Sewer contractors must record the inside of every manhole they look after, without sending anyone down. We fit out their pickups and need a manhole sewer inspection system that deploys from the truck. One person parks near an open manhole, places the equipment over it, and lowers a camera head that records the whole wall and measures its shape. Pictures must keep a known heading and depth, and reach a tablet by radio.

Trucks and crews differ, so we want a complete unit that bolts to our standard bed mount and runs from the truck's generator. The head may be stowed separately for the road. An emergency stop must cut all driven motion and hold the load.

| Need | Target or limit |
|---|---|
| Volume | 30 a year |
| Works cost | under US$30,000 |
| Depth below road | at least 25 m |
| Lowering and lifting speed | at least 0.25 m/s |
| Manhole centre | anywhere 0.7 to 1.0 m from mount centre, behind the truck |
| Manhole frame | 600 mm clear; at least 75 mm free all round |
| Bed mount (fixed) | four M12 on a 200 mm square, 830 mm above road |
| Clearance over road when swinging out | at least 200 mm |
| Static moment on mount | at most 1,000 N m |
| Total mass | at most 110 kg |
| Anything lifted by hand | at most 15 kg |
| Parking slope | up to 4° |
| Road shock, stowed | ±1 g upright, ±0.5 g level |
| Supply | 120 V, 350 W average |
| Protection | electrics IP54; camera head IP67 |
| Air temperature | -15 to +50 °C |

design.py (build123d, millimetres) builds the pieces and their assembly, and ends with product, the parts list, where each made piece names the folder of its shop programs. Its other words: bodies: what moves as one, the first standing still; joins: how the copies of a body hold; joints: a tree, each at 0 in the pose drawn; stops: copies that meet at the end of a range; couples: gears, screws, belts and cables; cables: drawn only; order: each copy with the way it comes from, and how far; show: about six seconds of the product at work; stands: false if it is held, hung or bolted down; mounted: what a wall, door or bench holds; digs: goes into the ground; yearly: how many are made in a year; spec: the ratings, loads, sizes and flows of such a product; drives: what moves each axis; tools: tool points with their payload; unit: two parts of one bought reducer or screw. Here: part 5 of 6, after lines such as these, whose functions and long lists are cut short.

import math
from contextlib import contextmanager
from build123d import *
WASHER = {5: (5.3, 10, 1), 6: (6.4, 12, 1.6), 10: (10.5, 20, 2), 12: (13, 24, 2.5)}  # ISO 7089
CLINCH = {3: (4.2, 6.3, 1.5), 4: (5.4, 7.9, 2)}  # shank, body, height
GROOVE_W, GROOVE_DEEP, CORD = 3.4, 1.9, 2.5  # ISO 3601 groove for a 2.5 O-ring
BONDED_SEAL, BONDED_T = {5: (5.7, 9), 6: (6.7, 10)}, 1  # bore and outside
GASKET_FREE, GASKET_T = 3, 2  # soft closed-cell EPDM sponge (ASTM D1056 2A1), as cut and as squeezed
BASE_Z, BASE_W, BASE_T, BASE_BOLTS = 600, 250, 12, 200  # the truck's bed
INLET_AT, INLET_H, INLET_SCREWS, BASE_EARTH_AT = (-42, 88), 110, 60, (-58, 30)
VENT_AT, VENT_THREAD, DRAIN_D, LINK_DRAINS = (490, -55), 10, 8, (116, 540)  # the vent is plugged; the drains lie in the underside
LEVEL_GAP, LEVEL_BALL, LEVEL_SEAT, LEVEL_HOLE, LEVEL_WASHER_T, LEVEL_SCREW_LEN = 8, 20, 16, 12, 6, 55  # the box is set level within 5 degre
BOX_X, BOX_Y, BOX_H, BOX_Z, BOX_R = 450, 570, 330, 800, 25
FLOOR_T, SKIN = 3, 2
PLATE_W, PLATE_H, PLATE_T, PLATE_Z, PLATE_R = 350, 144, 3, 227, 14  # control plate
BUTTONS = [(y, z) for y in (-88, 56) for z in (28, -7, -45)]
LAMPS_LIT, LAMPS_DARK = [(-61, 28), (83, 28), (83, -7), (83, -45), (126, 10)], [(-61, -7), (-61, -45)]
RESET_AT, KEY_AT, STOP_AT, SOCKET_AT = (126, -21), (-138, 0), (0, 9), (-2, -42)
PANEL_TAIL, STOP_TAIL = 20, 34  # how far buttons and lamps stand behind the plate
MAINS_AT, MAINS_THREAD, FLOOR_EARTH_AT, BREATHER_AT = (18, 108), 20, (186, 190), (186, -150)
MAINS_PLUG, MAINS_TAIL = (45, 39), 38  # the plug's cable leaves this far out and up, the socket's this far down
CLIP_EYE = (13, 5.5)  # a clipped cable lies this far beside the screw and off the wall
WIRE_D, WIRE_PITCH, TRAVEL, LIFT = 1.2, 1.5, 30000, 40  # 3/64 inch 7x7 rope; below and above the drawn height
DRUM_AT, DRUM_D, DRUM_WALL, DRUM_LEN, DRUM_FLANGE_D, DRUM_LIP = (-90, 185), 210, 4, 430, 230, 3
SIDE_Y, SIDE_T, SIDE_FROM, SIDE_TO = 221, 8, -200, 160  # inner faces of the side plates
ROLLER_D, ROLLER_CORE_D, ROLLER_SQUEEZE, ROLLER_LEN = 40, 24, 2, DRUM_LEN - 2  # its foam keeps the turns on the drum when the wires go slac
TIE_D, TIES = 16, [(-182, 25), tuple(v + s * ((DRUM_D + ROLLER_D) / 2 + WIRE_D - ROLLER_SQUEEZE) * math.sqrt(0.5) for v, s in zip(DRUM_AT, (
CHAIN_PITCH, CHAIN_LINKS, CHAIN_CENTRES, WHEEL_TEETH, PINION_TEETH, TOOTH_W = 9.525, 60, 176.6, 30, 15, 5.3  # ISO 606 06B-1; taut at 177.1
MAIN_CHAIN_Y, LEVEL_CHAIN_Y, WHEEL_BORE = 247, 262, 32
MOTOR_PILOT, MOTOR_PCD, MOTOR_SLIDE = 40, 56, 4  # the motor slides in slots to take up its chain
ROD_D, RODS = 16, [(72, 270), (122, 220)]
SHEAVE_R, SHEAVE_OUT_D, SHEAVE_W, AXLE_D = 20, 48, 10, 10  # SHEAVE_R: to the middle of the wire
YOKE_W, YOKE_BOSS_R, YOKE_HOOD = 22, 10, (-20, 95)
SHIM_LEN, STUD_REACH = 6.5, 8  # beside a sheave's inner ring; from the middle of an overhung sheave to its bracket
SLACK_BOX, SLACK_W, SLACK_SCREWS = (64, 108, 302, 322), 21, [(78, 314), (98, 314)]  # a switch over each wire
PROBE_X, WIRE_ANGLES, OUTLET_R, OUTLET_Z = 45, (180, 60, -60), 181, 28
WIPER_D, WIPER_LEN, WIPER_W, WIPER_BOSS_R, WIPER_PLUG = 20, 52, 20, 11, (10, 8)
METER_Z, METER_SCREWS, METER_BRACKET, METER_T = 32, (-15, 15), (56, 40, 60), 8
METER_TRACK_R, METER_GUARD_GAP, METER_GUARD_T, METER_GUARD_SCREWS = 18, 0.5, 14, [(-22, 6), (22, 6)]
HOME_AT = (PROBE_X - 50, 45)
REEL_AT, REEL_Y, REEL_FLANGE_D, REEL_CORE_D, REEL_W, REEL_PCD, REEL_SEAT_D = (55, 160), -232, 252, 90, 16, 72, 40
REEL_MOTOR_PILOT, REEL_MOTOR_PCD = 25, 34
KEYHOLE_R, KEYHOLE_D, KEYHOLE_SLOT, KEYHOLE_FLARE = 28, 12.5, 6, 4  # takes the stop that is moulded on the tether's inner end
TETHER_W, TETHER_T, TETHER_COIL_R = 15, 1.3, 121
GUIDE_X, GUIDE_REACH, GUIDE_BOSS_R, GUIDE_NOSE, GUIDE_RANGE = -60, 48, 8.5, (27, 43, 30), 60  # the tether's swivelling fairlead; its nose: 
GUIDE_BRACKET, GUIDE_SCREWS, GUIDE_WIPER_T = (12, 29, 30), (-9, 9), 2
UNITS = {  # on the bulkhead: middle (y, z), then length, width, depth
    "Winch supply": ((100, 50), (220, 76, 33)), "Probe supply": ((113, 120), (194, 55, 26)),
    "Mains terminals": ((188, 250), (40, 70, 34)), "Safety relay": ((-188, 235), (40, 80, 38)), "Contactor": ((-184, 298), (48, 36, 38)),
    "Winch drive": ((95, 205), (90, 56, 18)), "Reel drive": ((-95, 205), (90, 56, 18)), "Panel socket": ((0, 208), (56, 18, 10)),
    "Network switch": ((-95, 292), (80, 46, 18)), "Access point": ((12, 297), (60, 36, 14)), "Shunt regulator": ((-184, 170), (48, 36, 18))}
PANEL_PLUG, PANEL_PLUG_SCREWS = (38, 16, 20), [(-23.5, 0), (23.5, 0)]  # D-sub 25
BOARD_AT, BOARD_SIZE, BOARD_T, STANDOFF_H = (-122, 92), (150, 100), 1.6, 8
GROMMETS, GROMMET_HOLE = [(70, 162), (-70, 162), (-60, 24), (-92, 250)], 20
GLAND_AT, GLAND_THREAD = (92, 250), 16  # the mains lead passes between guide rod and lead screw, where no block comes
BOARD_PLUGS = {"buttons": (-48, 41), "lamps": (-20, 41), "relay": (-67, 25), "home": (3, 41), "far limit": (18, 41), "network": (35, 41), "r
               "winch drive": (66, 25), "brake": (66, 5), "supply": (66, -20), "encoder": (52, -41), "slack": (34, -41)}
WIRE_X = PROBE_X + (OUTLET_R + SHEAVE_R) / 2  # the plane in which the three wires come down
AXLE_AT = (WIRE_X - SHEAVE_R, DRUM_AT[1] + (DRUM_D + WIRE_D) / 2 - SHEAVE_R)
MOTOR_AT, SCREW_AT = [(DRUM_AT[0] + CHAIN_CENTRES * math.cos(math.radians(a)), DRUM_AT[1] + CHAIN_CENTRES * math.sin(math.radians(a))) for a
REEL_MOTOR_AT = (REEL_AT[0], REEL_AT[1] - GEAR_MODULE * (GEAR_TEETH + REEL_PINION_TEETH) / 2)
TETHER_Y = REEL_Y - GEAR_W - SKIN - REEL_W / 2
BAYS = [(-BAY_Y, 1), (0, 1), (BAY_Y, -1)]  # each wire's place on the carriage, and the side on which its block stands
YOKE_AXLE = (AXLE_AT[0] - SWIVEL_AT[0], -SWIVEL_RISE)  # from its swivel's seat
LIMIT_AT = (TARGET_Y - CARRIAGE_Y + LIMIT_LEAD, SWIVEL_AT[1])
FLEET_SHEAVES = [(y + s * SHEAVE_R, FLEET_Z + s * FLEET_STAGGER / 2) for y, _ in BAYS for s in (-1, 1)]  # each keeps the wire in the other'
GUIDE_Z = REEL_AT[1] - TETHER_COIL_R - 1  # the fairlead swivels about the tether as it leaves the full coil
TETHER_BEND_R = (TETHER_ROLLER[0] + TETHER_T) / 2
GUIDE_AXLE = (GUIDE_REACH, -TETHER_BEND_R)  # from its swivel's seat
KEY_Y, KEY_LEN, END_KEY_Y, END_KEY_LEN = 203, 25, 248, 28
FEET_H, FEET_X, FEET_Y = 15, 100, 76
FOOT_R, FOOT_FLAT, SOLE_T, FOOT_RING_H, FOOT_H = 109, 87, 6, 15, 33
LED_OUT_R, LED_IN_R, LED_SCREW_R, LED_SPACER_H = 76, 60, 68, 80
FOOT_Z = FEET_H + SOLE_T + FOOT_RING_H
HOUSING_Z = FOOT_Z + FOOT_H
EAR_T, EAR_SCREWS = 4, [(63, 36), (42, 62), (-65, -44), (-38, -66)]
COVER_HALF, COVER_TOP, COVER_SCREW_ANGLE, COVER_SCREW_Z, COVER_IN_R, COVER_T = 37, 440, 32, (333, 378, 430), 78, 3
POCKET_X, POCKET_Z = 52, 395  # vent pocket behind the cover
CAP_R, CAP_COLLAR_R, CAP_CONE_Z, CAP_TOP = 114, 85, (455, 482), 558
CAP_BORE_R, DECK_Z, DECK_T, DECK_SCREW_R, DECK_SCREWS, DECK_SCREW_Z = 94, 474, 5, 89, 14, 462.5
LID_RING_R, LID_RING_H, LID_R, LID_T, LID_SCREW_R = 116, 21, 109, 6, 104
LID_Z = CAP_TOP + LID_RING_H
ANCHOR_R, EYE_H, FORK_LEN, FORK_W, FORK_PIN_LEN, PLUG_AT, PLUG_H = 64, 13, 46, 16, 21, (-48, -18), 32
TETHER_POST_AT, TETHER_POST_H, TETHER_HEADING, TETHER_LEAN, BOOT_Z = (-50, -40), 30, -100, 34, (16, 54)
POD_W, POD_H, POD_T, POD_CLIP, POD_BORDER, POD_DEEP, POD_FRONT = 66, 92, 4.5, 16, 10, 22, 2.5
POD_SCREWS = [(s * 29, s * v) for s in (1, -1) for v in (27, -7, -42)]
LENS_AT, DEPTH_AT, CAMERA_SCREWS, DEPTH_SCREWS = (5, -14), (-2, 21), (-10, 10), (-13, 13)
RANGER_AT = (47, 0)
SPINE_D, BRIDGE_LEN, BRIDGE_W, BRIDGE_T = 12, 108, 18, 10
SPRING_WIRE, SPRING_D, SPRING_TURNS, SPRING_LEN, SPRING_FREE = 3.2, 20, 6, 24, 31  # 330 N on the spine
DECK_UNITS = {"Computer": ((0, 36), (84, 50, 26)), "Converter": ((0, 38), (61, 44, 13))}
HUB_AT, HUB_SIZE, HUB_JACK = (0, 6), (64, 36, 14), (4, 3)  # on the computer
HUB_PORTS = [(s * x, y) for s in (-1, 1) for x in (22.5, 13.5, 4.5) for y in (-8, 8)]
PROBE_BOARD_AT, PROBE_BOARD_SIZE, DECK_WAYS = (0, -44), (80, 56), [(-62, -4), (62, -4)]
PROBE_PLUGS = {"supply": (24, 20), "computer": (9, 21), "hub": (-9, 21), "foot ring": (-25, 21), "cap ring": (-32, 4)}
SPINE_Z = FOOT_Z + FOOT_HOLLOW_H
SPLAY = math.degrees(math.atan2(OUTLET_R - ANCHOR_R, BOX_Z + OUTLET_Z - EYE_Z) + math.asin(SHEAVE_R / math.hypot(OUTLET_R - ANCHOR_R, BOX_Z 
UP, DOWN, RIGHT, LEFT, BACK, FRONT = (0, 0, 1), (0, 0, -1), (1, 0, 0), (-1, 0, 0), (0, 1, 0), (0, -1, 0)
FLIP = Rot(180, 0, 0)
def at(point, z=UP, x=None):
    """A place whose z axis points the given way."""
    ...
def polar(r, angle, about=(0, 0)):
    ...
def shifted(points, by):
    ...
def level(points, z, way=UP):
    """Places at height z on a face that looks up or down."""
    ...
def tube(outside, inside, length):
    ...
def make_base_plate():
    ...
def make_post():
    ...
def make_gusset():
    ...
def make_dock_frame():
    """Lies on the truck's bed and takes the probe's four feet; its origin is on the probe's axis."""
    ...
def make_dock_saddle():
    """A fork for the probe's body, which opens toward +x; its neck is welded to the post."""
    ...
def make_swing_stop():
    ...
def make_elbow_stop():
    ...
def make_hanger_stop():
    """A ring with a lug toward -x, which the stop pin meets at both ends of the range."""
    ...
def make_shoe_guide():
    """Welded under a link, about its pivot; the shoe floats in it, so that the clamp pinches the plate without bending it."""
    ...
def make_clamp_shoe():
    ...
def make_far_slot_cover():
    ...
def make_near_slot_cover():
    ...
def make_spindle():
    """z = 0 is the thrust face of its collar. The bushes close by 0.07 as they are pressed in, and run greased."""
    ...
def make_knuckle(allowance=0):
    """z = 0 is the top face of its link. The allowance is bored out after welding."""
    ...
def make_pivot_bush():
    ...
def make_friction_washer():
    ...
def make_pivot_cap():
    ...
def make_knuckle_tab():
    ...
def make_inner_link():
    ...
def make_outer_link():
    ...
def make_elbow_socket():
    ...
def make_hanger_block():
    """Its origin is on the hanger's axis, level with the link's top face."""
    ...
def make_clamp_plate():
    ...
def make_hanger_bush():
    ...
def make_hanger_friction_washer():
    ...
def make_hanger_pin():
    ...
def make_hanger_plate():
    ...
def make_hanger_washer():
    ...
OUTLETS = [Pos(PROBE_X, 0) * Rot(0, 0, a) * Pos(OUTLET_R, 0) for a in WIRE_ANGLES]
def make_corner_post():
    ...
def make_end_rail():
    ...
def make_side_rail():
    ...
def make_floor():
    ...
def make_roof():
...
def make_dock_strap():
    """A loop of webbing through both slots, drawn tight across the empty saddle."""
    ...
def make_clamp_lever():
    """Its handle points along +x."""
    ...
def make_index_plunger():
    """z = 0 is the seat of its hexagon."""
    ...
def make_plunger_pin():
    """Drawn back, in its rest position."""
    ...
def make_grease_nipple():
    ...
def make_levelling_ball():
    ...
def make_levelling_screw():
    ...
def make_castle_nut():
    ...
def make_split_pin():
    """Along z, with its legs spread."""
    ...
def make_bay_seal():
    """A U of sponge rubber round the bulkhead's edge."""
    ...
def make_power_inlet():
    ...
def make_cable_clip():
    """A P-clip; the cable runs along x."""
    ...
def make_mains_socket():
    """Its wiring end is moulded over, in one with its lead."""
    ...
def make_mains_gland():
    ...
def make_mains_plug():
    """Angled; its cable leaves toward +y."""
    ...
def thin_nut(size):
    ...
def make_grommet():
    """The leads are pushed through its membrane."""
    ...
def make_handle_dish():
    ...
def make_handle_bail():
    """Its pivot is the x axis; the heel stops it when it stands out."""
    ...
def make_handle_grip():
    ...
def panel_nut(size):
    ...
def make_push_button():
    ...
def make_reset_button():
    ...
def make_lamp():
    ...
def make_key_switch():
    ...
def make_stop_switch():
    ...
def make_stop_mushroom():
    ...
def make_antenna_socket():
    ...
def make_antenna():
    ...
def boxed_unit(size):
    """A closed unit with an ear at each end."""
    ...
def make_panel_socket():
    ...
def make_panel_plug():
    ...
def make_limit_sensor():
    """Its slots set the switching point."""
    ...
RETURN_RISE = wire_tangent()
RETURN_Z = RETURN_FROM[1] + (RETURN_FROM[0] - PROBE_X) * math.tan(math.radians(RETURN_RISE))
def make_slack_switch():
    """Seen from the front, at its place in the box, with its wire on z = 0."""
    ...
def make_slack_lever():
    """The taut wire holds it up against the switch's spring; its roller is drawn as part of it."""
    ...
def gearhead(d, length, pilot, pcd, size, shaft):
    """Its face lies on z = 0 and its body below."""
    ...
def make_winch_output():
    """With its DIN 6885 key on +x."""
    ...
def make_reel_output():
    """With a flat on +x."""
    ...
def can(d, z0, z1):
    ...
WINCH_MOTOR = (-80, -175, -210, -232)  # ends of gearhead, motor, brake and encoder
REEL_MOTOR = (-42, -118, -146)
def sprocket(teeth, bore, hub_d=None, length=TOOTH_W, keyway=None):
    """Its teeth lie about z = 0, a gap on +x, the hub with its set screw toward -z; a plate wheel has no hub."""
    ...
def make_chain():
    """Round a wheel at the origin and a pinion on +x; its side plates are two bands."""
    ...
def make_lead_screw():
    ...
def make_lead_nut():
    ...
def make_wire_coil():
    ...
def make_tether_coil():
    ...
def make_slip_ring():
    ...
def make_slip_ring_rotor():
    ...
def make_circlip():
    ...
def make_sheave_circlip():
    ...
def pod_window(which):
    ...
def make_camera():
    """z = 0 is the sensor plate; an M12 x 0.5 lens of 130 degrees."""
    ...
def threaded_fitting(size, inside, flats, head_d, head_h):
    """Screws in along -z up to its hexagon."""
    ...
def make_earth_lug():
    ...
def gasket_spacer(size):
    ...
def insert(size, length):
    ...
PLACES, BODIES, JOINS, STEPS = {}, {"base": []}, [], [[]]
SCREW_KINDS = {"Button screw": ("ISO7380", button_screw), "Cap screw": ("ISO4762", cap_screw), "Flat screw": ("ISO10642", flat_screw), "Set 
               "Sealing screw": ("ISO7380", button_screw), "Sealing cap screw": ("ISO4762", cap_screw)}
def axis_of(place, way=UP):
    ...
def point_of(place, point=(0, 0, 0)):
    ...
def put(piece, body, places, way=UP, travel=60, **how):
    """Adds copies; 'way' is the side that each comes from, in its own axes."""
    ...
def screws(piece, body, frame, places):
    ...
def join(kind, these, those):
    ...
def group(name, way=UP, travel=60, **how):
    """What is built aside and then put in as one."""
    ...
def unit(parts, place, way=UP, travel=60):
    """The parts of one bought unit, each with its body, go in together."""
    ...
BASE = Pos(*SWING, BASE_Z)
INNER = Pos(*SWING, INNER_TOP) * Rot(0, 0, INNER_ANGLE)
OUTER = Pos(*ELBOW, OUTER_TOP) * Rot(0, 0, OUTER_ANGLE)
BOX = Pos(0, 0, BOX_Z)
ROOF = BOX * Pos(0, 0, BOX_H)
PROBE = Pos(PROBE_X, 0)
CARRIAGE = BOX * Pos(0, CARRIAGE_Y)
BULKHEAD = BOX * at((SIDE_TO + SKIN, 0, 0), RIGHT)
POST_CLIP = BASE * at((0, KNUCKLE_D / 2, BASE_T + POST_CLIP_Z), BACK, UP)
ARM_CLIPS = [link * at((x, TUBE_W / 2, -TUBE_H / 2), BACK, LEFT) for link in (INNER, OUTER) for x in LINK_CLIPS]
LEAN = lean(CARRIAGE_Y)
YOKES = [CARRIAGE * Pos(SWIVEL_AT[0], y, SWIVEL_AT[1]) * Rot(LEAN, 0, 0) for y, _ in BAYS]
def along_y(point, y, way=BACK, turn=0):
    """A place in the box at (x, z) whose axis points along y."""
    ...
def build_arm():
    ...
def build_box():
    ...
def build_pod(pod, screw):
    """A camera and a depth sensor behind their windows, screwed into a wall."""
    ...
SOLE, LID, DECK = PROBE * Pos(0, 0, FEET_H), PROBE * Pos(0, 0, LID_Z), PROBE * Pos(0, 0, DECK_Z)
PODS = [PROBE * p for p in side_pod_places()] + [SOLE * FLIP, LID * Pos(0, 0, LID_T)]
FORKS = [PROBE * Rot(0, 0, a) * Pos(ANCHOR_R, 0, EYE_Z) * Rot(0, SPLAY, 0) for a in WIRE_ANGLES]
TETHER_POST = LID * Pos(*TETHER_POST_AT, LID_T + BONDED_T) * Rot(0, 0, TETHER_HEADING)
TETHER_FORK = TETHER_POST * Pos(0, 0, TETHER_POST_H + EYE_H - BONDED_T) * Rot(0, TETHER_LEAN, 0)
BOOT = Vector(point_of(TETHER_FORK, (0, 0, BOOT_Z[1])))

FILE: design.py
GUIDE_SWING = math.degrees(math.atan2(BOOT.Y - TETHER_Y, BOX_Z + GUIDE_Z - BOOT.Z))  # the fairlead points at the boot
FAIRLEAD = BOX * Pos(GUIDE_X, TETHER_Y, GUIDE_Z) * Rot(GUIDE_SWING, 0, 0)
COMPUTER_TOP = DECK * Pos(*DECK_UNITS["Computer"][0], DECK_T + DECK_UNITS["Computer"][1][2])
LED_Z = DECK_Z + DECK_T + LED_SPACER_H


def fit_neck_seal(name, way):
    _, z, about = NECK_GROOVES[name]
    put(name, "probe", PROBE * Pos(*about, z + GROOVE_W / 2), way, 15)


def build_probe():
    with group("probe", DOWN, 100):
        put("Foot", "probe", PROBE * Pos(0, 0, FOOT_Z))
        with group("sensor housing"):
            housing = put("Sensor housing", "probe", PROBE)
            join("press", put("Insert M3", "probe", [pod * Pos(u, v) for pod in PODS[:4] for u, v in POD_SCREWS] + [PROBE * p for p in HOUSING_SCREWS], UP, 10), housing)  # melted in
            screws("Button screw M3x5", "probe", PROBE, HOUSING_SCREWS)
            fit_neck_seal("Foot neck seal", DOWN)
            fit_neck_seal("Body neck seal", UP)
        screws("Button screw M4x10", "probe", PROBE, level(EAR_SCREWS, HOUSING_Z + EAR_T))
        for pod in PODS[:4]:
            build_pod(pod, "Button screw M3x10")
        with group("spine", DOWN, 500):
            put("Spine", "probe", PROBE * Pos(0, 0, SPINE_Z))
            put("Spine bridge", "probe", PROBE * Pos(0, 0, SPINE_Z - BRIDGE_T) * Rot(0, 0, 90), DOWN)
            screws("Button screw M6x20", "probe", PROBE, level([(0, 0)], SPINE_Z - BRIDGE_T, DOWN))
        with group("upper body", UP, 300):
            body = put("Upper body", "probe", PROBE)
            join("press", put("Insert M3", "probe", [PROBE * p for p in cover_screw_places(COVER_IN_R - 0.05) + BODY_SCREWS], UP, 10), body)  # melted in
            screws("Button screw M3x5", "probe", PROBE, BODY_SCREWS)
            fit_neck_seal("Cap seal", UP)
            put("Membrane vent", "probe", PROBE * at((POCKET_X, 0, POCKET_Z), RIGHT))
            put("Vent nut", "probe", PROBE * at((POCKET_X - 6, 0, POCKET_Z), LEFT), UP, 10)
            put("Body cover", "probe", PROBE, RIGHT)
            screws("Button screw M3x8", "probe", PROBE, cover_screw_places(COVER_IN_R + COVER_T))
        put("Cap", "probe", PROBE)
        with group("deck", UP, 120):
            deck = put("Deck", "probe", DECK)
            for name, (middle, size) in DECK_UNITS.items():
                seat = DECK * (Pos(*middle, DECK_T) if name == "Computer" else Pos(*middle) * FLIP)
                put(name, "probe", seat)
                screws("Button screw M3x6", "probe", seat, level(unit_screws((0, 0), size), 2))
            put("Camera hub", "probe", COMPUTER_TOP * Pos(*HUB_AT))
            screws("Button screw M3x6", "probe", COMPUTER_TOP, level(unit_screws(HUB_AT, HUB_SIZE), 2))
            posts = board_screws(PROBE_BOARD_AT, PROBE_BOARD_SIZE)
            put("Board spacer", "probe", [DECK * p for p in level(posts, DECK_T)])
            put("Probe board", "probe", DECK * Pos(*PROBE_BOARD_AT, DECK_T + STANDOFF_H))
            screws("Button screw M3x6", "probe", DECK, level(posts, DECK_T + STANDOFF_H + BOARD_T))
            put("Ring spacer", "probe", [DECK * p for p in level(LED_SCREWS, DECK_T)])
            join("glue", put("Desiccant", "probe", DECK * Pos(-32, -2, DECK_T)), deck)
        for x, y in DECK_SCREW_POINTS:
            put("Sealing cap screw M3x16", "probe", PROBE * at((x, y, DECK_SCREW_Z), DOWN), path=[[0, 0, -40], [round(x), round(y), 0]])
        put("Spine spring", "probe", DECK * Pos(0, 0, DECK_T))
        put("Washer M10", "probe", DECK * Pos(0, 0, DECK_T + SPRING_LEN))
        put("Lock nut M10", "probe", DECK * Pos(0, 0, DECK_T + SPRING_LEN + WASHER[10][2]))
        for seat in (PROBE * Pos(0, 0, LED_Z), PROBE * Pos(0, 0, FOOT_Z) * FLIP):
            put("LED ring", "probe", seat)
            screws("Button screw M3x6", "probe", seat, level(LED_SCREWS, BOARD_T))
        sunk = GROOVE_DEEP / 2
        put("Plate seal", "probe", PROBE * Pos(0, 0, FOOT_Z + sunk), DOWN, 10)
        put("Foot diffuser", "probe", SOLE * Pos(0, 0, SOLE_T), DOWN)
        with group("sole", DOWN):
            put("Sole plate", "probe", SOLE)
            put("Plate seal", "probe", SOLE * Pos(0, 0, SOLE_T - sunk), UP, 10)
            build_pod(PODS[4], "Button screw M3x8")
            put("Rangefinder", "probe", SOLE * Pos(*RANGER_AT) * FLIP)
            put("Bonded seal M5", "probe", [SOLE * p for p in level(FEET, 0, DOWN)])
            put("Probe foot", "probe", [SOLE * p for p in level(FEET, -BONDED_T, DOWN)])
        screws("Button screw M5x30", "probe", SOLE, level(FOOT_SCREWS, 0, DOWN))
        put("Rim seal", "probe", PROBE * Pos(0, 0, CAP_TOP - sunk), UP, 10)
        put("Cap diffuser", "probe", PROBE * Pos(0, 0, CAP_TOP))
        top = LID * Pos(0, 0, LID_T)
        with group("lid"):
            put("Lid", "probe", LID)
            put("Plate seal", "probe", LID * Pos(0, 0, sunk), DOWN, 10)
            put("Probe handle", "probe", [top * grip for grip in GRIPS])
            screws("Button screw M3x10", "probe", LID, level(GRIP_FEET, 0, DOWN))
            build_pod(PODS[5], "Button screw M3x8")
            put("Tether socket", "probe", top * Pos(*PLUG_AT))
            put("Bonded seal M6", "probe", [top * p for p in level(ANCHORS + [TETHER_POST_AT], 0)])
            put("Tether post", "probe", TETHER_POST)
            eyes = put("Eye bolt", "probe", [top * Rot(0, 0, a) * Pos(ANCHOR_R, 0, BONDED_T) for a in WIRE_ANGLES] + [TETHER_POST * Pos(0, 0, TETHER_POST_H)])
            put("Washer M6", "probe", [LID * p for p in level(ANCHORS + [TETHER_POST_AT], 0, DOWN)])
            put("Lock nut M6", "probe", [LID * p for p in level(ANCHORS + [TETHER_POST_AT], -WASHER[6][2], DOWN)])
        screws("Button screw M4x35", "probe", top, level(LID_SCREWS, 0))
    forks = put("Wire fork", "probe", FORKS, LEFT, 20) + unit([("Tether fork", "probe"), ("Tether boot", "probe")], TETHER_FORK, UP, 25)[:1]
    pins = put("Fork pin", "probe", [fork * at((0, -FORK_W / 2, 0), FRONT) for fork in FORKS + [TETHER_FORK]], UP, FORK_PIN_LEN + 1)
    join("snap", pins, forks)
    join("linked", pins, eyes)
    put("Tether plug", "probe", top * Pos(*PLUG_AT), UP, 10)


build_arm()
build_box()
build_probe()


def placed(piece, shape):
    return [place * shape for place in PLACES[piece]]


def screw_set(piece):
    kind, _, size = piece.rpartition(" M")
    d, length = map(float, size.split("x"))
    return placed(piece, SCREW_KINDS[kind][1](d, length))


# ================================================================ wires, tether and cables
def mark(body, place, point, way):
    return [body, point_of(place, point), axis_of(place, tuple(Vector(way).normalized()))]


def cable(d, finish, *legs):
    """Each leg is a body, a place and corner points in that place; the corners are rounded to four diameters."""
    bodies, points = zip(*[(body, Vector(point_of(place, p))) for body, place, *corner_points in legs for p in corner_points])
    runs = [b - a for a, b in zip(points, points[1:])]
    needs = [0, *(4 * d * math.tan(math.radians(a.get_angle(b)) / 2) for a, b in zip(runs, runs[1:])), 0]
    room = [min(1, (run.length - 0.5) / (a + b + 1e-9)) for run, a, b in zip(runs, needs, needs[1:])]
    backs = [need * min(room[max(k - 1, 0):k + 1]) for k, need in enumerate(needs)]
    through = []
    for k, run in enumerate(runs):
        way = run.normalized()
        through += [mark(bodies[k], Pos(), points[k] + way * backs[k], way), mark(bodies[k + 1], Pos(), points[k + 1] - way * backs[k + 1], way)]
    return {"d": d, "finish": finish, "through": through}


def wrap(body, place, start, end, r=SHEAVE_R):
    """Round a sheave whose axle is the place's y axis; angles run from +x toward +z."""
    count, sense = math.ceil(abs(end - start) / 35), math.copysign(90, end - start)
    angles = [start + (end - start) * k / count for k in range(count + 1)]
    return [mark(body, place * Rot(90, 0, 0), (*polar(r, a), 0), (*polar(1, a + sense), 0)) for a in angles]


def hoist_wire(k, bay):
    """From the drum over the level wind, a fleet sheave and an outlet sheave to the probe; the middle one turns the payout meter on its way."""
    top, outlet = YOKES[bay + 1] * Pos(YOKE_AXLE[0], 0, YOKE_AXLE[1]), BOX * OUTLETS[k] * Pos(0, 0, OUTLET_Z)
    through = [mark("carriage", top, (DRUM_AT[0] - AXLE_AT[0], 0, SHEAVE_R), RIGHT)] + wrap(f"level yoke {bay + 2}", top, 90, 0)
    through += wrap("box", BOX * Pos(WIRE_X, *FLEET_SHEAVES[2 * bay + 2]) * Rot(0, 0, 90), LEAN, 0)
    if bay:
        through += wrap("box", outlet, 0, -SPLAY)
    else:
        through += wrap("box", BOX * Pos(AXLE_AT[0], 0, METER_Z), 0, -90 - RETURN_RISE)
        through += [mark("box", BOX * Pos(PROBE_X, 0, RETURN_Z) * Rot(0, RETURN_RISE, 0), (0, 0, 0), LEFT)] + wrap("box", outlet, 90 + RETURN_RISE, -SPLAY)
    through += [mark("box", outlet * Rot(0, SPLAY, 0), (SHEAVE_R, 0, -WIPER_LEN), DOWN), mark("probe", FORKS[k], (0, 0, FORK_LEN), DOWN)]
    return {"d": WIRE_D, "finish": "stainless steel", "through": through}


TETHER_TWIST = 320  # of the ribbon in its boot


def tether_core(across):
    """One core of the flat tether, which twists with its fairlead and again on its way to the boot."""
    guide = FAIRLEAD * Pos(0, across)
    through = [mark("box", BOX, (REEL_AT[0], TETHER_Y + across, GUIDE_Z), LEFT), *wrap("fairlead", guide * Pos(GUIDE_AXLE[0], 0, GUIDE_AXLE[1]), 90, 180, TETHER_BEND_R),
               mark("fairlead", guide, (GUIDE_REACH - TETHER_BEND_R, 0, -GUIDE_NOSE[2] - GUIDE_WIPER_T), DOWN),
               mark("probe", TETHER_FORK, (*polar(across, TETHER_TWIST), BOOT_Z[1]), DOWN)]
    return {"d": TETHER_T, "finish": "#d2d2cc plastic", "through": through}


def through_clip(body, clip, way=RIGHT):
    return [mark(body, clip, (s * 7 * way[0], *CLIP_EYE), way) for s in (-1, 1)]


def mains_cable():
    """Up the post and along the far side of the links, with a service loop at each pivot, to its plug on the roof."""
    through = [mark("base", BASE, (*INLET_AT, BASE_T + INLET_H + 16), UP), *through_clip("base", POST_CLIP),
               mark("base", BASE, (45, 100, 320), (1, 0.4, 0)), mark("inner link", INNER, (125, 110, -200), (0, 0.1, 1)),
               *through_clip("inner link", ARM_CLIPS[0], LEFT), *through_clip("inner link", ARM_CLIPS[1], LEFT),
               mark("inner link", INNER, (505, 135, -40), (0.8, 0.6, 0)), mark("outer link", OUTER, (20, 175, -125), (1, 0, 0.5)),
               *through_clip("outer link", ARM_CLIPS[2], LEFT), *through_clip("outer link", ARM_CLIPS[3], LEFT),
               mark("outer link", OUTER, (490, 130, -35), (0, 1, 0)), mark("box", ROOF, (MAINS_AT[0] - 45, MAINS_AT[1] + 230, 75), (1, 0, -0.3)),
               mark("box", ROOF * Pos(*MAINS_AT), (0, *MAINS_PLUG), FRONT)]
    return {"d": 8, "finish": "black rubber", "through": through}


def face(name, u, v, height):
    """A point on a unit of the bulkhead; u and v run from -1 to 1 across it."""
    (y, z), (length, width, _) = UNITS[name]
    return y + u * length / 2, z + v * width / 2, height


def plug(name, height, side=0):
    """Out of a plug of the control board, up to the height at which its lead runs."""
    y, z = shifted([BOARD_PLUGS[name]], BOARD_AT)[0]
    return (y + side, z, STANDOFF_H - SKIN + BOARD_T), (y + side, z, height)


def behind(point, height, tail=PANEL_TAIL, side=0):
    """From the height at which its lead runs into the back of a panel fitting."""
    y, z = point[0] + side, PLATE_Z + point[1]
    return (y, z, height), (y, z, BOX_X / 2 + GASKET_T + PLATE_T - tail - SIDE_TO - SKIN)


def grommet(k, dy, dz, height):
    y, z = GROMMETS[k]
    return (y + dy, z + dz, -28), (y + dy, z + dz, height)


def lead(d, finish, *points, wet=()):
    """On the bulkhead; 'wet' are its first corners, in the winch bay."""
    return cable(d, finish, ("box", BOX, *wet), ("box", BULKHEAD, *points))


def on_motor(y, r, angle=90):
    """Out of the winch motor's side."""
    return [(x, y, z) for x, z in (polar(r, angle, MOTOR_AT), polar(r + 26, angle, MOTOR_AT))]


def off_reel_motor(z):
    """Out of the reel motor's side, z along it."""
    return [(REEL_MOTOR_AT[0] + x, -SIDE_Y - z, REEL_MOTOR_AT[1]) for x in (21, 42)]


def panel_lead(k, d, finish, point, **fitting):
    """From the panel plug through a service loop, which lets the control plate be laid aside, to a fitting."""
    y, z, _ = face("Panel socket", 0, 0, 0)
    z, height, turn = z - 5 + 2 * (k % 6), 22 + 3 * (k // 6), 150 - 2 * (k % 6)
    return lead(d, finish, (y + PANEL_PLUG[0] / 2, z, height), (turn, z, height), (turn, z + 58 - 4 * (k % 6), height), *behind(point, height, **fitting))


def on_switch(k, across=0):
    """Out of the end of a slack switch."""
    return [(x, BAYS[k][0] + across, SLACK_BOX[3] - 3) for x in (SLACK_BOX[1], SLACK_BOX[1] + 10)]


def probe_plug(name, height):
    x, y = shifted([PROBE_PLUGS[name]], PROBE_BOARD_AT)[0]
    return (x, y, DECK_Z + DECK_T + STANDOFF_H + BOARD_T), (x, y, height)


def probe_lead(d, finish, *points):
    return cable(d, finish, ("probe", PROBE, *points))


LANES = [(x, y) for y in (-11.5, -15, -18.5) for x in (-20, -16.5, -13, -9.5)]  # beside the spine
DECK_LANES = [(65.5, -1), (66.5, -5), (65, -9), (61, -10), (62, -5)]  # in a way of the deck
COMPUTER_Z = DECK_Z + DECK_T + DECK_UNITS["Computer"][1][2]


def down_to_hub(port, z):
    x, y = shifted(shifted(HUB_PORTS, HUB_AT), DECK_UNITS["Computer"][0])[port]
    return (x, y, z), (x, y, COMPUTER_Z + HUB_SIZE[2] + HUB_JACK[1])


def up_to_hub(k, z):
    """Beside the spine and through the deck; the plugs are pushed in from above, before the lid goes on."""
    side, lane = divmod(k, len(DECK_LANES))
    way, top = ((2 * side - 1) * DECK_LANES[lane][0], DECK_LANES[lane][1]), 534 + 2.5 * lane
    return (*LANES[k], z), (*LANES[k], 380), (*way, 447), (*way, top), *down_to_hub(6 * side + lane, top)


def pod_lead(k, pod, sensor, *rest):
    back = pod * Pos(*sensor, POD_T - POD_DEEP)
    z = (back * Pos(0, 0, -11)).position.Z
    return cable(2, "black rubber", ("probe", back, (0, 0, 0), (0, 0, -11)), ("probe", PROBE, *(rest or up_to_hub(k, z + (14 if z > HOUSING_Z else 1)))))


RED, BLUE, SIGNAL, EARTH = "red plastic", "blue plastic", "#77797c plastic", "#9acd32 plastic"
SLIP_RING_END = -SIDE_Y - SIDE_T + REEL_HOUSING_LEN + 42
SOCKET_END = LID_Z + LID_T - 16

# Rails: 120 V 7 A from the generator through the inlet's ground-fault trip and its 10 A breaker, which is the main switch, the plug on the roof, the socket's moulded lead,
#   the bulkhead's gland and the terminals to both supplies; earth to the studs of base plate, bulkhead and floor.
#   24 V 21 A, 31 A peak (winch supply): control board, and behind its 2 A fuse network switch, access point and safety relay. The relay feeds both brakes and the coil of the 40 A contactor,
#   and watches its mirror contact; through the contactor go both servo drives (13 A, 23 A peak) and the shunt regulator, which burns the 26 W that the sinking probe feeds back.
#   48 V 4.2 A (probe supply): slip ring, tether, converter; 12 V 8 A (converter): probe board, and from it computer, both LED rings and the hub, which feeds each sensor over its coax.
# Winch motor and its encoder: winch drive. Reel motor: reel drive, which keeps the tether lightly taut. Both brakes: the control board's MOSFET, fed behind the safety relay; the board also closes them when the payout encoder outruns the winch motor's.
# Payout encoder, the three slack switches in series, home sensor (top), limit sensor (bottom): control board.
# Through the panel plug: buttons, key and lamps to the control board; stop button (two contacts) and reset to the safety relay.
# Cameras and depth sensors: the hub, which passes them the probe board's two triggers. Hub and rangefinder: computer, whose Ethernet runs up the tether to the switch, the access point and the antenna.
CABLES = [
    *[hoist_wire(k, bay) for k, bay in enumerate((0, 1, -1))],
    *[tether_core(k * TETHER_W / 11) for k in range(-5, 6)],
    mains_cable(),
    lead(8, "black rubber", (*GLAND_AT, 41), face("Mains terminals", -1, 0.4, 28),
         wet=[(*MAINS_AT, BOX_H - MAINS_TAIL), (*MAINS_AT, GLAND_AT[1]), (RODS[0][0], *GLAND_AT)]),
    cable(2.5, EARTH, ("base", BASE * Pos(BASE_EARTH_AT[0], 0, BASE_T + 2.2), (0, INLET_AT[1] - 24, 0), (0, BASE_EARTH_AT[1] + 17, 0))),
    lead(2.5, EARTH, face("Mains terminals", -1, 0.9, 8), (115, 290, 8), (115, EARTH_AT[1], 2.2), (EARTH_AT[0] - 17, EARTH_AT[1], 2.2)),
    cable(2.5, EARTH, ("box", BULKHEAD, face("Mains terminals", 1, -0.7, 10), (226, 225.5, 10), (226, 40, 10)),
          ("box", BOX, (FLOOR_EARTH_AT[0], 226, FLOOR_T + 2.2), (FLOOR_EARTH_AT[0], FLOOR_EARTH_AT[1] + 17, FLOOR_T + 2.2))),
    lead(5, "black rubber", face("Mains terminals", -0.5, -1, 14), (178, face("Probe supply", 0, 1, 0)[1], 14)),
    lead(4.5, "black rubber", face("Mains terminals", 0.5, -1, 28.5), (198, face("Winch supply", 0, 1, 0)[1], 28.5)),
    lead(6, RED, face("Winch supply", -1, 0.5, 22), (-32, 69, 22), (-32, 149, 30), (-150, 149, 30), (-150, 262, 30), (-142, 284, 30), face("Contactor", 1, -0.3, 30)),
    lead(3, RED, *plug("supply", 22), (-30, 50, 22), face("Winch supply", -1, 0, 22)),
    lead(3, RED, face("Safety relay", 0, 1, 20), (-188, face("Contactor", 0, -1, 0)[1], 20)),
    lead(6, RED, face("Contactor", 1, -0.7, 12), (-146, 285, 12), (-146, 264, 7), (62, 264, 7), (62, face("Winch drive", 0, 1, 0)[1], 7)),
    lead(4, RED, face("Contactor", 1, 0.6, 20), (-141, 309, 22), (-141, 262, 22), (-128, 250, 12), (-128, face("Reel drive", 0, 1, 0)[1], 12)),
    lead(4, RED, face("Shunt regulator", 1, 0.75, 9), (face("Reel drive", -1, 0, 0)[0], *face("Shunt regulator", 1, 0.75, 9)[1:])),
    lead(3, RED, *plug("relay", 24), face("Safety relay", 0, -1, 24)),
    lead(3, SIGNAL, *plug("winch drive", 24), (30, 190, 12), (face("Winch drive", -1, 0, 0)[0], 190, 12)),
    lead(3, SIGNAL, *plug("reel drive", 22), (-56, 160, 13), (-56, face("Reel drive", 0, -1, 0)[1], 13)),
    lead(3, SIGNAL, *plug("network", 23), (-110, 170, 23), (-110, 240, 23), (-110, 252, 14), (-110, face("Network switch", 0, -1, 0)[1], 14)),
    lead(4, BLUE, face("Network switch", 1, 0.6, 8), (face("Access point", -1, 0, 0)[0], face("Network switch", 0, 0.6, 0)[1], 8)),
    lead(2.5, "black rubber", face("Access point", 0.4, -1, 8), (24, 265, 8), (24, 245, 20), *behind(SOCKET_AT, 20)),
    lead(4, RED, face("Safety relay", 1, 0.1, 24), (-20, 239, 24), (-20, 230, 6), (-20, face("Panel socket", 0, 1, 0)[1], 6)),
    *[lead(4, SIGNAL, *plug(name, height), (y, 170, height), (y, 186, 6), (y, face("Panel socket", 0, -1, 0)[1], 6)) for name, height, y in (("buttons", 37, -12), ("lamps", 41, -20))],
    *[panel_lead(k, 1.6, SIGNAL, point) for k, point in enumerate([KEY_AT] + BUTTONS + LAMPS_LIT + LAMPS_DARK)],
    panel_lead(14, 2, RED, RESET_AT),
    *[panel_lead(k, 2, RED, STOP_AT, tail=STOP_TAIL, side=side) for k, side in ((15, -4), (16, 4))],

    lead(2.5, SIGNAL, *plug("far limit", 29), (-46, 170, 29), (-46, 272, 29), (*LIMIT_AT, 29), (*LIMIT_AT, -SKIN)),
    lead(3, SIGNAL, *grommet(2, 2, 4, 29), *plug("home", 29)[::-1], wet=[(*HOME_AT, 30), (*HOME_AT, 58), (HOME_AT[0], -58, 58), (100, -58, 58)]),
    lead(4.5, "black rubber", *grommet(0, 3, -2, 12), (73, face("Winch drive", 0, -1, 0)[1], 12), wet=on_motor(73, 33, 60)),
    lead(3, SIGNAL, *grommet(0, -4, 0, 10), (66, face("Winch drive", 0, -1, 0)[1], 10), wet=[*on_motor(0, 22), (100, 66, 162)]),
    lead(3, RED, *grommet(1, 3.5, -3.5, 24), *plug("brake", 24)[::-1], wet=[*on_motor(28, 29), (90, -66, 158)]),
    lead(3.5, "black rubber", *grommet(1, -3.5, -3, 11), (-73.5, face("Reel drive", 0, -1, 0)[1], 11), wet=off_reel_motor(REEL_MOTOR[1] + 12)),
    lead(2.5, RED, *grommet(1, 0, -6, 27), *plug("brake", 27, -2.5)[::-1], wet=off_reel_motor(REEL_MOTOR[2] + 12)),
    lead(3.5, "black rubber", *grommet(1, 3.5, 3, 14), (-10, 135, 14), (face("Probe supply", -1, 0, 0)[0], 135, 14), wet=[(REEL_AT[0] - 3, SLIP_RING_END, REEL_AT[1] + 3), (REEL_AT[0] - 3, -66, REEL_AT[1] + 5)]),
    lead(3.5, BLUE, *grommet(1, -3.5, 3.5, 26), (-73.5, 238, 26), (-73.5, 252, 14), (-73.5, face("Network switch", 0, -1, 0)[1], 14),
         wet=[(REEL_AT[0] + 3, SLIP_RING_END, REEL_AT[1] + 3), (REEL_AT[0] + 3, -74, REEL_AT[1] + 5)]),
    lead(3, SIGNAL, *grommet(2, -3, -2, 24), *plug("encoder", 24)[::-1],
         wet=[*[(AXLE_AT[0], y, METER_Z + METER_TRACK_R) for y in (STUD_REACH + METER_T + 22, 66)], (84, 66, 8), (84, -63, 8)]),
    *[cable(3, SIGNAL, ("carriage", CARRIAGE, *on_switch(k, 5), *on_switch(k + 1, -5)[::-1])) for k in (0, 1)],
    cable(3, SIGNAL, ("carriage", CARRIAGE, (SLACK_BOX[0], 0, 304), (28, 0, 304), (28, -40, 304)),  # the loop takes the carriage's stroke
          ("box", BOX, (28, -92, 290), (28, -92, 250)), ("box", BULKHEAD, *grommet(3, 0, 0, 31), *plug("slack", 31)[::-1])),
    cable(3, "#d2d2cc plastic", ("reel", along_y(REEL_AT, REEL_Y, FRONT, -90), (KEYHOLE_R - 6, 0, 17), (0, 0, 17), (0, 0, -14))),
    cable(4, "black rubber", ("probe", LID * Pos(*PLUG_AT, LID_T), (0, 0, PLUG_H), (0, 0, PLUG_H + 24)), ("probe", TETHER_FORK, (-7.5, 0, BOOT_Z[0] + 5))),
    probe_lead(2.5, RED, (*shifted([PLUG_AT], (2, 0))[0], SOCKET_END), (-46, -18, 550), (-45, -6, 520), (-60, 2, 500), (-60, 2, 466), (-46, 24, 466), (-30.5, 24, 466)),
    probe_lead(2.5, BLUE, (*shifted([PLUG_AT], (-2, 0))[0], SOCKET_END), (-50, -18, 552), (-30, -24, 552), (-30, 17, 528), (-30, 17, COMPUTER_Z)),
    probe_lead(3, RED, *probe_plug("supply", 510), (61, 1, 510), (61, 1, 466), (46, 24, 466), (30.5, 24, 466)),
    probe_lead(3, RED, *probe_plug("computer", 522), (18, 16, 522), (18, 16, COMPUTER_Z)),
    probe_lead(3, RED, *probe_plug("hub", 512), (-20, 0, 512), (-20, 24, 512)),
    probe_lead(3, BLUE, (28, 24, 514), (28, 12, 524), (36, 16, 524), (36, 16, COMPUTER_Z)),
    probe_lead(2, RED, *probe_plug("cap ring", 518), (-40, 0, 528), (-40, 0, LED_Z + 4), (-LED_IN_R - 1, 0, LED_Z + 4)),
    probe_lead(2, RED, *probe_plug("foot ring", 504), (-57, -4, 504), (-57, -4, 440), (*LANES[11], 390), (*LANES[11], 90), (-22, -6, 60), (-44, 0, 47), (-44, 0, FOOT_Z - 4), (-LED_IN_R - 1, 0, FOOT_Z - 4)),
    probe_lead(2, "black rubber", (*RANGER_AT, FEET_H + 30), (*RANGER_AT, 54), (22, -14, 54), (14, -18, 76), (*LANES[10], 92), (*LANES[10], 380), (57, -5, 447), (57, -5, 526),
               (27, 15, 526), (27, 15, COMPUTER_Z)),
    *[pod_lead(k, PODS[number], sensor) for k, (number, sensor) in enumerate((n, s) for n in (4, 3, 2, 0, 1) for s in (LENS_AT, DEPTH_AT))],
    *[pod_lead(0, PODS[5], sensor, (10 * s, -45, 550), (42 * s, -30, 550), (38 * s, 20, 550), *down_to_hub(port, 550)) for sensor, s, port in ((LENS_AT, 1, 11), (DEPTH_AT, -1, 5))]]


if __name__ == "__main__":
    assembly = Compound(children=[
        *placed("Base plate", make_base_plate()),  # Base plate
        *placed("Post", make_post()),  # Post
        *placed("Gusset", make_gusset()),  # Gusset
        *placed("Dock frame", make_dock_frame()),  # Dock frame
        *placed("Dock saddle", make_dock_saddle()),  # Dock saddle
        *placed("Saddle trim", make_saddle_trim()),  # Saddle trim
        *placed("Dock strap", make_dock_strap()),  # Dock strap
        *placed("Swing stop", make_swing_stop()),  # Swing stop
        *placed("Spindle", make_spindle()),  # Spindle
        *placed("Cap dowel", dowel(6, 20)),  # Cap dowel
        *placed("Washer M12", washer(12)),  # Washer M12
        *placed("Base bolt", make_base_bolt()),  # Base bolt
        *placed("Power inlet", make_power_inlet()),  # Power inlet
        *screw_set("Button screw M4x12"),  # Button screw M4x12
        *placed("Earth lug", make_earth_lug()),  # Earth lug
        *screw_set("Button screw M4x6"),  # Button screw M4x6
        *placed("Cable clip", make_cable_clip()),  # Cable clip
        *placed("Clamp shoe", make_clamp_shoe()),  # Clamp shoe
        *placed("Clamp lever", make_clamp_lever()),  # Clamp lever
        *placed("Knuckle", make_knuckle()),  # Knuckle
        *placed("Inner link", make_inner_link()),  # Inner link
        *placed("Link plug", set_screw(VENT_THREAD, 8)),  # Link plug
        *placed("Knuckle tab", make_knuckle_tab()),  # Knuckle tab
        *placed("Shoe guide", make_shoe_guide()),  # Shoe guide
        *placed("Elbow socket", make_elbow_socket()),  # Elbow socket
        *placed("Elbow stop", make_elbow_stop()),  # Elbow stop
        *placed("Pivot bush", make_pivot_bush()),  # Pivot bush
        *placed("Friction washer", make_friction_washer()),  # Friction washer
        *placed("Pivot cap", make_pivot_cap()),  # Pivot cap
        *placed("Disc spring", make_disc_spring()),  # Disc spring
        *screw_set("Cap screw M10x25"),  # Cap screw M10x25
        *placed("Grease nipple", make_grease_nipple()),  # Grease nipple
        *placed("Far slot cover", make_far_slot_cover()),  # Far slot cover
        *placed("Near slot cover", make_near_slot_cover()),  # Near slot cover
        *placed("Index plunger", make_index_plunger()),  # Index plunger
        *placed("Plunger pin", make_plunger_pin()),  # Plunger pin
        *placed("Lock nut M4", lock_nut(4)),  # Lock nut M4
        *placed("Outer link", make_outer_link()),  # Outer link
        *placed("Hanger block", make_hanger_block()),  # Hanger block
        *placed("Hanger bush", make_hanger_bush()),  # Hanger bush
        *placed("Clamp plate", make_clamp_plate()),  # Clamp plate
        *screw_set("Button screw M8x25"),  # Button screw M8x25
        *screw_set("Button screw M10x65"),  # Button screw M10x65
        *placed("Lock nut M10", lock_nut(10)),  # Lock nut M10
        *placed("Stop pin", make_stop_pin()),  # Stop pin
        *placed("Floor", make_floor()),  # Floor
        *placed("Clinch nut M4", clinch_nut(4)),  # Clinch nut M4
        *placed("Home sensor", threaded_fitting(12, 30, 17, 12, 7)),  # Home sensor
        *placed("Sensor nut", thin_nut(12)),  # Sensor nut
        *placed("End rail", make_end_rail()),  # End rail
        *placed("Side rail", make_side_rail()),  # Side rail
        *screw_set("Button screw M4x8"),  # Button screw M4x8
        *placed("Outlet block", make_outlet_block()),  # Outlet block
        *placed("Wire wiper", make_wire_wiper()),  # Wire wiper
        *placed("Rear wiper", make_rear_wiper()),  # Rear wiper
        *placed("Sheave", make_sheave()),  # Sheave
        *placed("Sheave circlip", make_sheave_circlip()),  # Sheave circlip
        *placed("Bearing 6000 outer ring", outer_ring("6000")),  # Bearing 6000 outer ring
        *placed("Bearing 6000 inner ring", inner_ring("6000")),  # Bearing 6000 inner ring
        *placed("Outlet pin", dowel(AXLE_D, 36)),  # Outlet pin
        *screw_set("Button screw M5x12"),  # Button screw M5x12
        *placed("Sheave shim", make_sheave_shim()),  # Sheave shim
        *placed("Wiper plug", tube(WIPER_PLUG[0], WIRE_D, WIPER_PLUG[1])),  # Wiper plug
        *placed("Fleet bracket", make_fleet_bracket()),  # Fleet bracket
        *placed("Sheave sleeve", make_sheave_sleeve()),  # Sheave sleeve
        *placed("Sheave washer", make_sheave_washer()),  # Sheave washer
        *screw_set("Button screw M6x25"),  # Button screw M6x25
        *placed("Reel plate", make_reel_plate()),  # Reel plate
        *placed("Bearing housing", make_bearing_housing()),  # Bearing housing
        *placed("Bearing 6005 outer ring", outer_ring("6005")),  # Bearing 6005 outer ring
        *placed("Bearing 6005 inner ring", inner_ring("6005")),  # Bearing 6005 inner ring
        *placed("Bearing 608 outer ring", outer_ring("608")),  # Bearing 608 outer ring
        *placed("Bearing 608 inner ring", inner_ring("608")),  # Bearing 608 inner ring
        *placed("Reel gearhead", gearhead(42, -REEL_MOTOR[0], REEL_MOTOR_PILOT, REEL_MOTOR_PCD, 4, 8)),  # Reel gearhead
        *placed("Reel motor", can(42, REEL_MOTOR[1], REEL_MOTOR[0])),  # Reel motor
        *placed("Reel brake", can(42, REEL_MOTOR[2], REEL_MOTOR[1])),  # Reel brake
        *placed("Reel output", make_reel_output()),  # Reel output
        *placed("Reel pinion", make_reel_pinion()),  # Reel pinion
        *screw_set("Set screw M3x4"),  # Set screw M3x4
        *screw_set("Button screw M4x16"),  # Button screw M4x16
        *placed("Reel housing", make_reel_housing()),  # Reel housing
        *placed("Bearing 6804 outer ring", outer_ring("6804")),  # Bearing 6804 outer ring
        *placed("Bearing 6804 inner ring", inner_ring("6804")),  # Bearing 6804 inner ring
        *placed("Drum shaft", make_drum_shaft()),  # Drum shaft
        *placed("Drum key", key(8, 7, KEY_LEN)),  # Drum key
        *placed("Drum end", make_drum_end()),  # Drum end
        *placed("Drum tube", make_drum_tube()),  # Drum tube
        *screw_set("Flat screw M4x12"),  # Flat screw M4x12
        *placed("Drum spacer", make_drum_spacer()),  # Drum spacer
        *placed("Wire coil", make_wire_coil()),  # Wire coil
        *placed("Carriage bar", make_carriage_bar()),  # Carriage bar
        *screw_set("Button screw M4x20"),  # Button screw M4x20
        *placed("Level yoke", make_level_yoke()),  # Level yoke
        *placed("Yoke shim", make_yoke_shim()),  # Yoke shim
        *placed("Yoke pin", dowel(AXLE_D, YOKE_W)),  # Yoke pin
        *placed("Swivel shim", make_swivel_shim()),  # Swivel shim
        *placed("Shoulder screw", make_shoulder_screw()),  # Shoulder screw
        *placed("Carriage block", make_carriage_block()),  # Carriage block
        *placed("Slack switch", make_slack_switch()),  # Slack switch
        *placed("Slack lever", make_slack_lever()),  # Slack lever
        *placed("Bearing 688 outer ring", outer_ring("688")),  # Bearing 688 outer ring
        *placed("Bearing 688 inner ring", inner_ring("688")),  # Bearing 688 inner ring
        *screw_set("Set screw M4x6"),  # Set screw M4x6
        *placed("Washer M6", washer(6)),  # Washer M6
        *screw_set("Button screw M6x12"),  # Button screw M6x12
        *placed("Lead nut", make_lead_nut()),  # Lead nut
        *screw_set("Cap screw M3x16"),  # Cap screw M3x16
        *placed("Lead screw", make_lead_screw()),  # Lead screw
        *placed("Guide rod", make_guide_rod()),  # Guide rod
        *placed("Tie rod", make_tie_rod()),  # Tie rod
        *placed("Roller core", tube(ROLLER_CORE_D, TIE_D + 0.3, ROLLER_LEN)),  # Roller core
        *placed("Roller cover", tube(ROLLER_D, ROLLER_CORE_D, ROLLER_LEN)),  # Roller cover
        *placed("Top beam", make_top_beam()),  # Top beam
        *screw_set("Button screw M6x20"),  # Button screw M6x20
        *placed("Reel hub", make_reel_hub()),  # Reel hub
        *placed("Reel flange", make_reel_flange()),  # Reel flange
        *placed("Reel gear", make_reel_gear()),  # Reel gear
        *screw_set("Flat screw M4x16"),  # Flat screw M4x16
        *placed("Tether coil", make_tether_coil()),  # Tether coil
        *placed("Hub cover", make_hub_cover()),  # Hub cover
        *placed("Circlip", make_circlip()),  # Circlip
        *placed("Reel spacer", make_reel_spacer()),  # Reel spacer
        *placed("Slip ring", make_slip_ring()),  # Slip ring
        *placed("Slip ring rotor", make_slip_ring_rotor()),  # Slip ring rotor
        *screw_set("Button screw M3x8"),  # Button screw M3x8
        *placed("Drive plate", make_drive_plate()),  # Drive plate
        *placed("Winch gearhead", gearhead(72, -WINCH_MOTOR[0], MOTOR_PILOT, MOTOR_PCD, 5, 14)),  # Winch gearhead
        *placed("Winch motor", can(66, WINCH_MOTOR[1], WINCH_MOTOR[0])),  # Winch motor
        *placed("Winch brake", can(58, WINCH_MOTOR[2], WINCH_MOTOR[1])),  # Winch brake
        *placed("Winch encoder", can(44, WINCH_MOTOR[3], WINCH_MOTOR[2])),  # Winch encoder
        *placed("Winch output", make_winch_output()),  # Winch output
        *placed("Washer M5", washer(5)),  # Washer M5
        *screw_set("Cap screw M5x20"),  # Cap screw M5x20
        *placed("Sprocket key", key(6, 6, END_KEY_LEN)),  # Sprocket key
        *placed("Sprocket hub", make_sprocket_hub()),  # Sprocket hub
        *placed("Drum sprocket", sprocket(WHEEL_TEETH, WHEEL_BORE)),  # Drum sprocket
        *placed("Level wind pinion", sprocket(PINION_TEETH, WHEEL_BORE)),  # Level wind pinion
        *placed("Shaft washer", make_shaft_washer()),  # Shaft washer
        *placed("Motor sprocket", sprocket(PINION_TEETH, 14, 34, 25, (5, 2.3))),  # Motor sprocket
        *placed("Lead screw sprocket", sprocket(WHEEL_TEETH, 8, 40, 28)),  # Lead screw sprocket
        *placed("Chain", make_chain()),  # Chain
        *placed("Bulkhead", make_bulkhead()),  # Bulkhead
        *placed("Board standoff", tube(CLINCH[3][0], 3, STANDOFF_H)),  # Board standoff
        *placed("Clinch nut M3", clinch_nut(3)),  # Clinch nut M3
        *placed("Bay seal", make_bay_seal()),  # Bay seal
        *placed("Grommet", make_grommet()),  # Grommet
        *placed("Mains gland", make_mains_gland()),  # Mains gland
        *placed("Gland nut", thin_nut(GLAND_THREAD)),  # Gland nut
        *placed("Winch supply", boxed_unit(UNITS["Winch supply"][1])),  # Winch supply
        *placed("Probe supply", boxed_unit(UNITS["Probe supply"][1])),  # Probe supply
        *placed("Mains terminals", boxed_unit(UNITS["Mains terminals"][1])),  # Mains terminals
        *placed("Contactor", boxed_unit(UNITS["Contactor"][1])),  # Contactor
        *placed("Panel socket", make_panel_socket()),  # Panel socket
        *placed("Panel plug", make_panel_plug()),  # Panel plug
        *placed("Safety relay", boxed_unit(UNITS["Safety relay"][1])),  # Safety relay
        *placed("Winch drive", boxed_unit(UNITS["Winch drive"][1])),  # Winch drive
        *placed("Reel drive", boxed_unit(UNITS["Reel drive"][1])),  # Reel drive
        *placed("Network switch", boxed_unit(UNITS["Network switch"][1])),  # Network switch
        *placed("Access point", boxed_unit(UNITS["Access point"][1])),  # Access point
        *placed("Shunt regulator", boxed_unit(UNITS["Shunt regulator"][1])),  # Shunt regulator
        *screw_set("Button screw M3x6"),  # Button screw M3x6
        *placed("Control board", make_control_board()),  # Control board
        *placed("Limit sensor", make_limit_sensor()),  # Limit sensor
        *placed("Drain hatch", make_drain_hatch()),  # Drain hatch
        *placed("Meter bracket", make_meter_bracket()),  # Meter bracket
        *placed("Payout encoder", threaded_fitting(8, METER_T, 10, 8, 22)),  # Payout encoder
        *placed("Magnet ring", tube(2 * METER_TRACK_R + 8, 2 * METER_TRACK_R - 8, 2)),  # Magnet ring
        *placed("Meter guard", make_meter_guard()),  # Meter guard
        *screw_set("Button screw M3x20"),  # Button screw M3x20
        *placed("Tether hatch", make_tether_hatch()),  # Tether hatch
        *placed("Tether guide", make_tether_guide()),  # Tether guide
        *placed("Guide bracket", make_guide_bracket()),  # Guide bracket
        *placed("Tether roller", make_tether_roller()),  # Tether roller
        *placed("Tether wiper", make_tether_wiper()),  # Tether wiper
        *placed("Corner post", make_corner_post()),  # Corner post
        *placed("Leg", make_leg()),  # Leg
        *screw_set("Cap screw M8x30"),  # Cap screw M8x30
        *placed("Roof", make_roof()),  # Roof
        *placed("Roof gasket", make_roof_gasket()),  # Roof gasket
        *screw_set("Sealing screw M4x10"),  # Sealing screw M4x10
        *placed("Gasket spacer M3", gasket_spacer(3)),  # Gasket spacer M3
        *placed("Gasket spacer M4", gasket_spacer(4)),  # Gasket spacer M4
        *placed("Gasket spacer M8", gasket_spacer(8)),  # Gasket spacer M8
        *placed("Mains socket", make_mains_socket()),  # Mains socket
        *placed("Socket nut", thin_nut(MAINS_THREAD)),  # Socket nut
        *placed("Mains plug", make_mains_plug()),  # Mains plug
        *screw_set("Button screw M8x16"),  # Button screw M8x16
        *placed("End gasket", make_end_gasket()),  # End gasket
        *placed("Side gasket", make_side_gasket()),  # Side gasket
        *placed("End panel", make_end_panel()),  # End panel
        *placed("Handle dish", make_handle_dish()),  # Handle dish
        *placed("Handle bail", make_handle_bail()),  # Handle bail
        *placed("Handle grip", make_handle_grip()),  # Handle grip
        *placed("End hatch", make_end_hatch()),  # End hatch
        *placed("Front panel", make_front_panel()),  # Front panel
        *placed("Back panel", make_back_panel()),  # Back panel
        *placed("Control gasket", make_control_gasket()),  # Control gasket
        *placed("Control plate", make_control_plate()),  # Control plate
        *placed("Guard", make_guard()),  # Guard
        *placed("Push button", make_push_button()),  # Push button
        *placed("Reset button", make_reset_button()),  # Reset button
        *placed("Lamp", make_lamp()),  # Lamp
        *placed("Fault lamp", make_lamp()),  # Fault lamp
        *placed("Key switch", make_key_switch()),  # Key switch
        *placed("Antenna socket", make_antenna_socket()),  # Antenna socket
        *placed("Emergency stop switch", make_stop_switch()),  # Emergency stop switch
        *placed("Emergency stop mushroom", make_stop_mushroom()),  # Emergency stop mushroom
        *placed("Panel nut M6", panel_nut(6)),  # Panel nut M6
        *placed("Panel nut M12", panel_nut(12)),  # Panel nut M12
        *placed("Panel nut M16", panel_nut(16)),  # Panel nut M16
        *placed("Panel nut M22", panel_nut(22)),  # Panel nut M22
        *placed("Antenna", make_antenna()),  # Antenna
        *placed("Hanger plate", make_hanger_plate()),  # Hanger plate
        *placed("Hanger pin", make_hanger_pin()),  # Hanger pin
        *placed("Hanger stop", make_hanger_stop()),  # Hanger stop
        *placed("Levelling ball", make_levelling_ball()),  # Levelling ball
        *placed("Levelling screw", make_levelling_screw()),  # Levelling screw
        *placed("Spherical washer", tube(24, 8.4, LEVEL_WASHER_T)),  # Spherical washer
        *placed("Lock nut M8", lock_nut(8)),  # Lock nut M8
        *placed("Bubble level", solid_of([(0, 0), (15, 0), (15, 9), (14, 10), (0, 10)])),  # Bubble level
        *placed("Hanger spring", make_hanger_spring()),  # Hanger spring
        *placed("Hanger friction washer", make_hanger_friction_washer()),  # Hanger friction washer
        *placed("Hanger washer", make_hanger_washer()),  # Hanger washer
        *placed("Castle nut", make_castle_nut()),  # Castle nut
        *placed("Split pin", make_split_pin()),  # Split pin
        *placed("Foot", make_foot()),  # Foot
        *placed("Sensor housing", make_sensor_housing()),  # Sensor housing
        *placed("Insert M3", insert(3, 4)),  # Insert M3
        *placed("Foot neck seal", neck_seal("Foot neck seal")),  # Foot neck seal
        *placed("Body neck seal", neck_seal("Body neck seal")),  # Body neck seal
        *screw_set("Button screw M4x10"),  # Button screw M4x10
        *screw_set("Button screw M3x5"),  # Button screw M3x5
        *placed("Pod seal", make_pod_seal()),  # Pod seal
        *placed("Sensor pod", make_sensor_pod()),  # Sensor pod
        *placed("Depth window", pod_window(0)),  # Depth window
        *placed("Camera window", pod_window(1)),  # Camera window
        *placed("Sensor plate", make_sensor_plate()),  # Sensor plate
        *placed("Camera", make_camera()),  # Camera
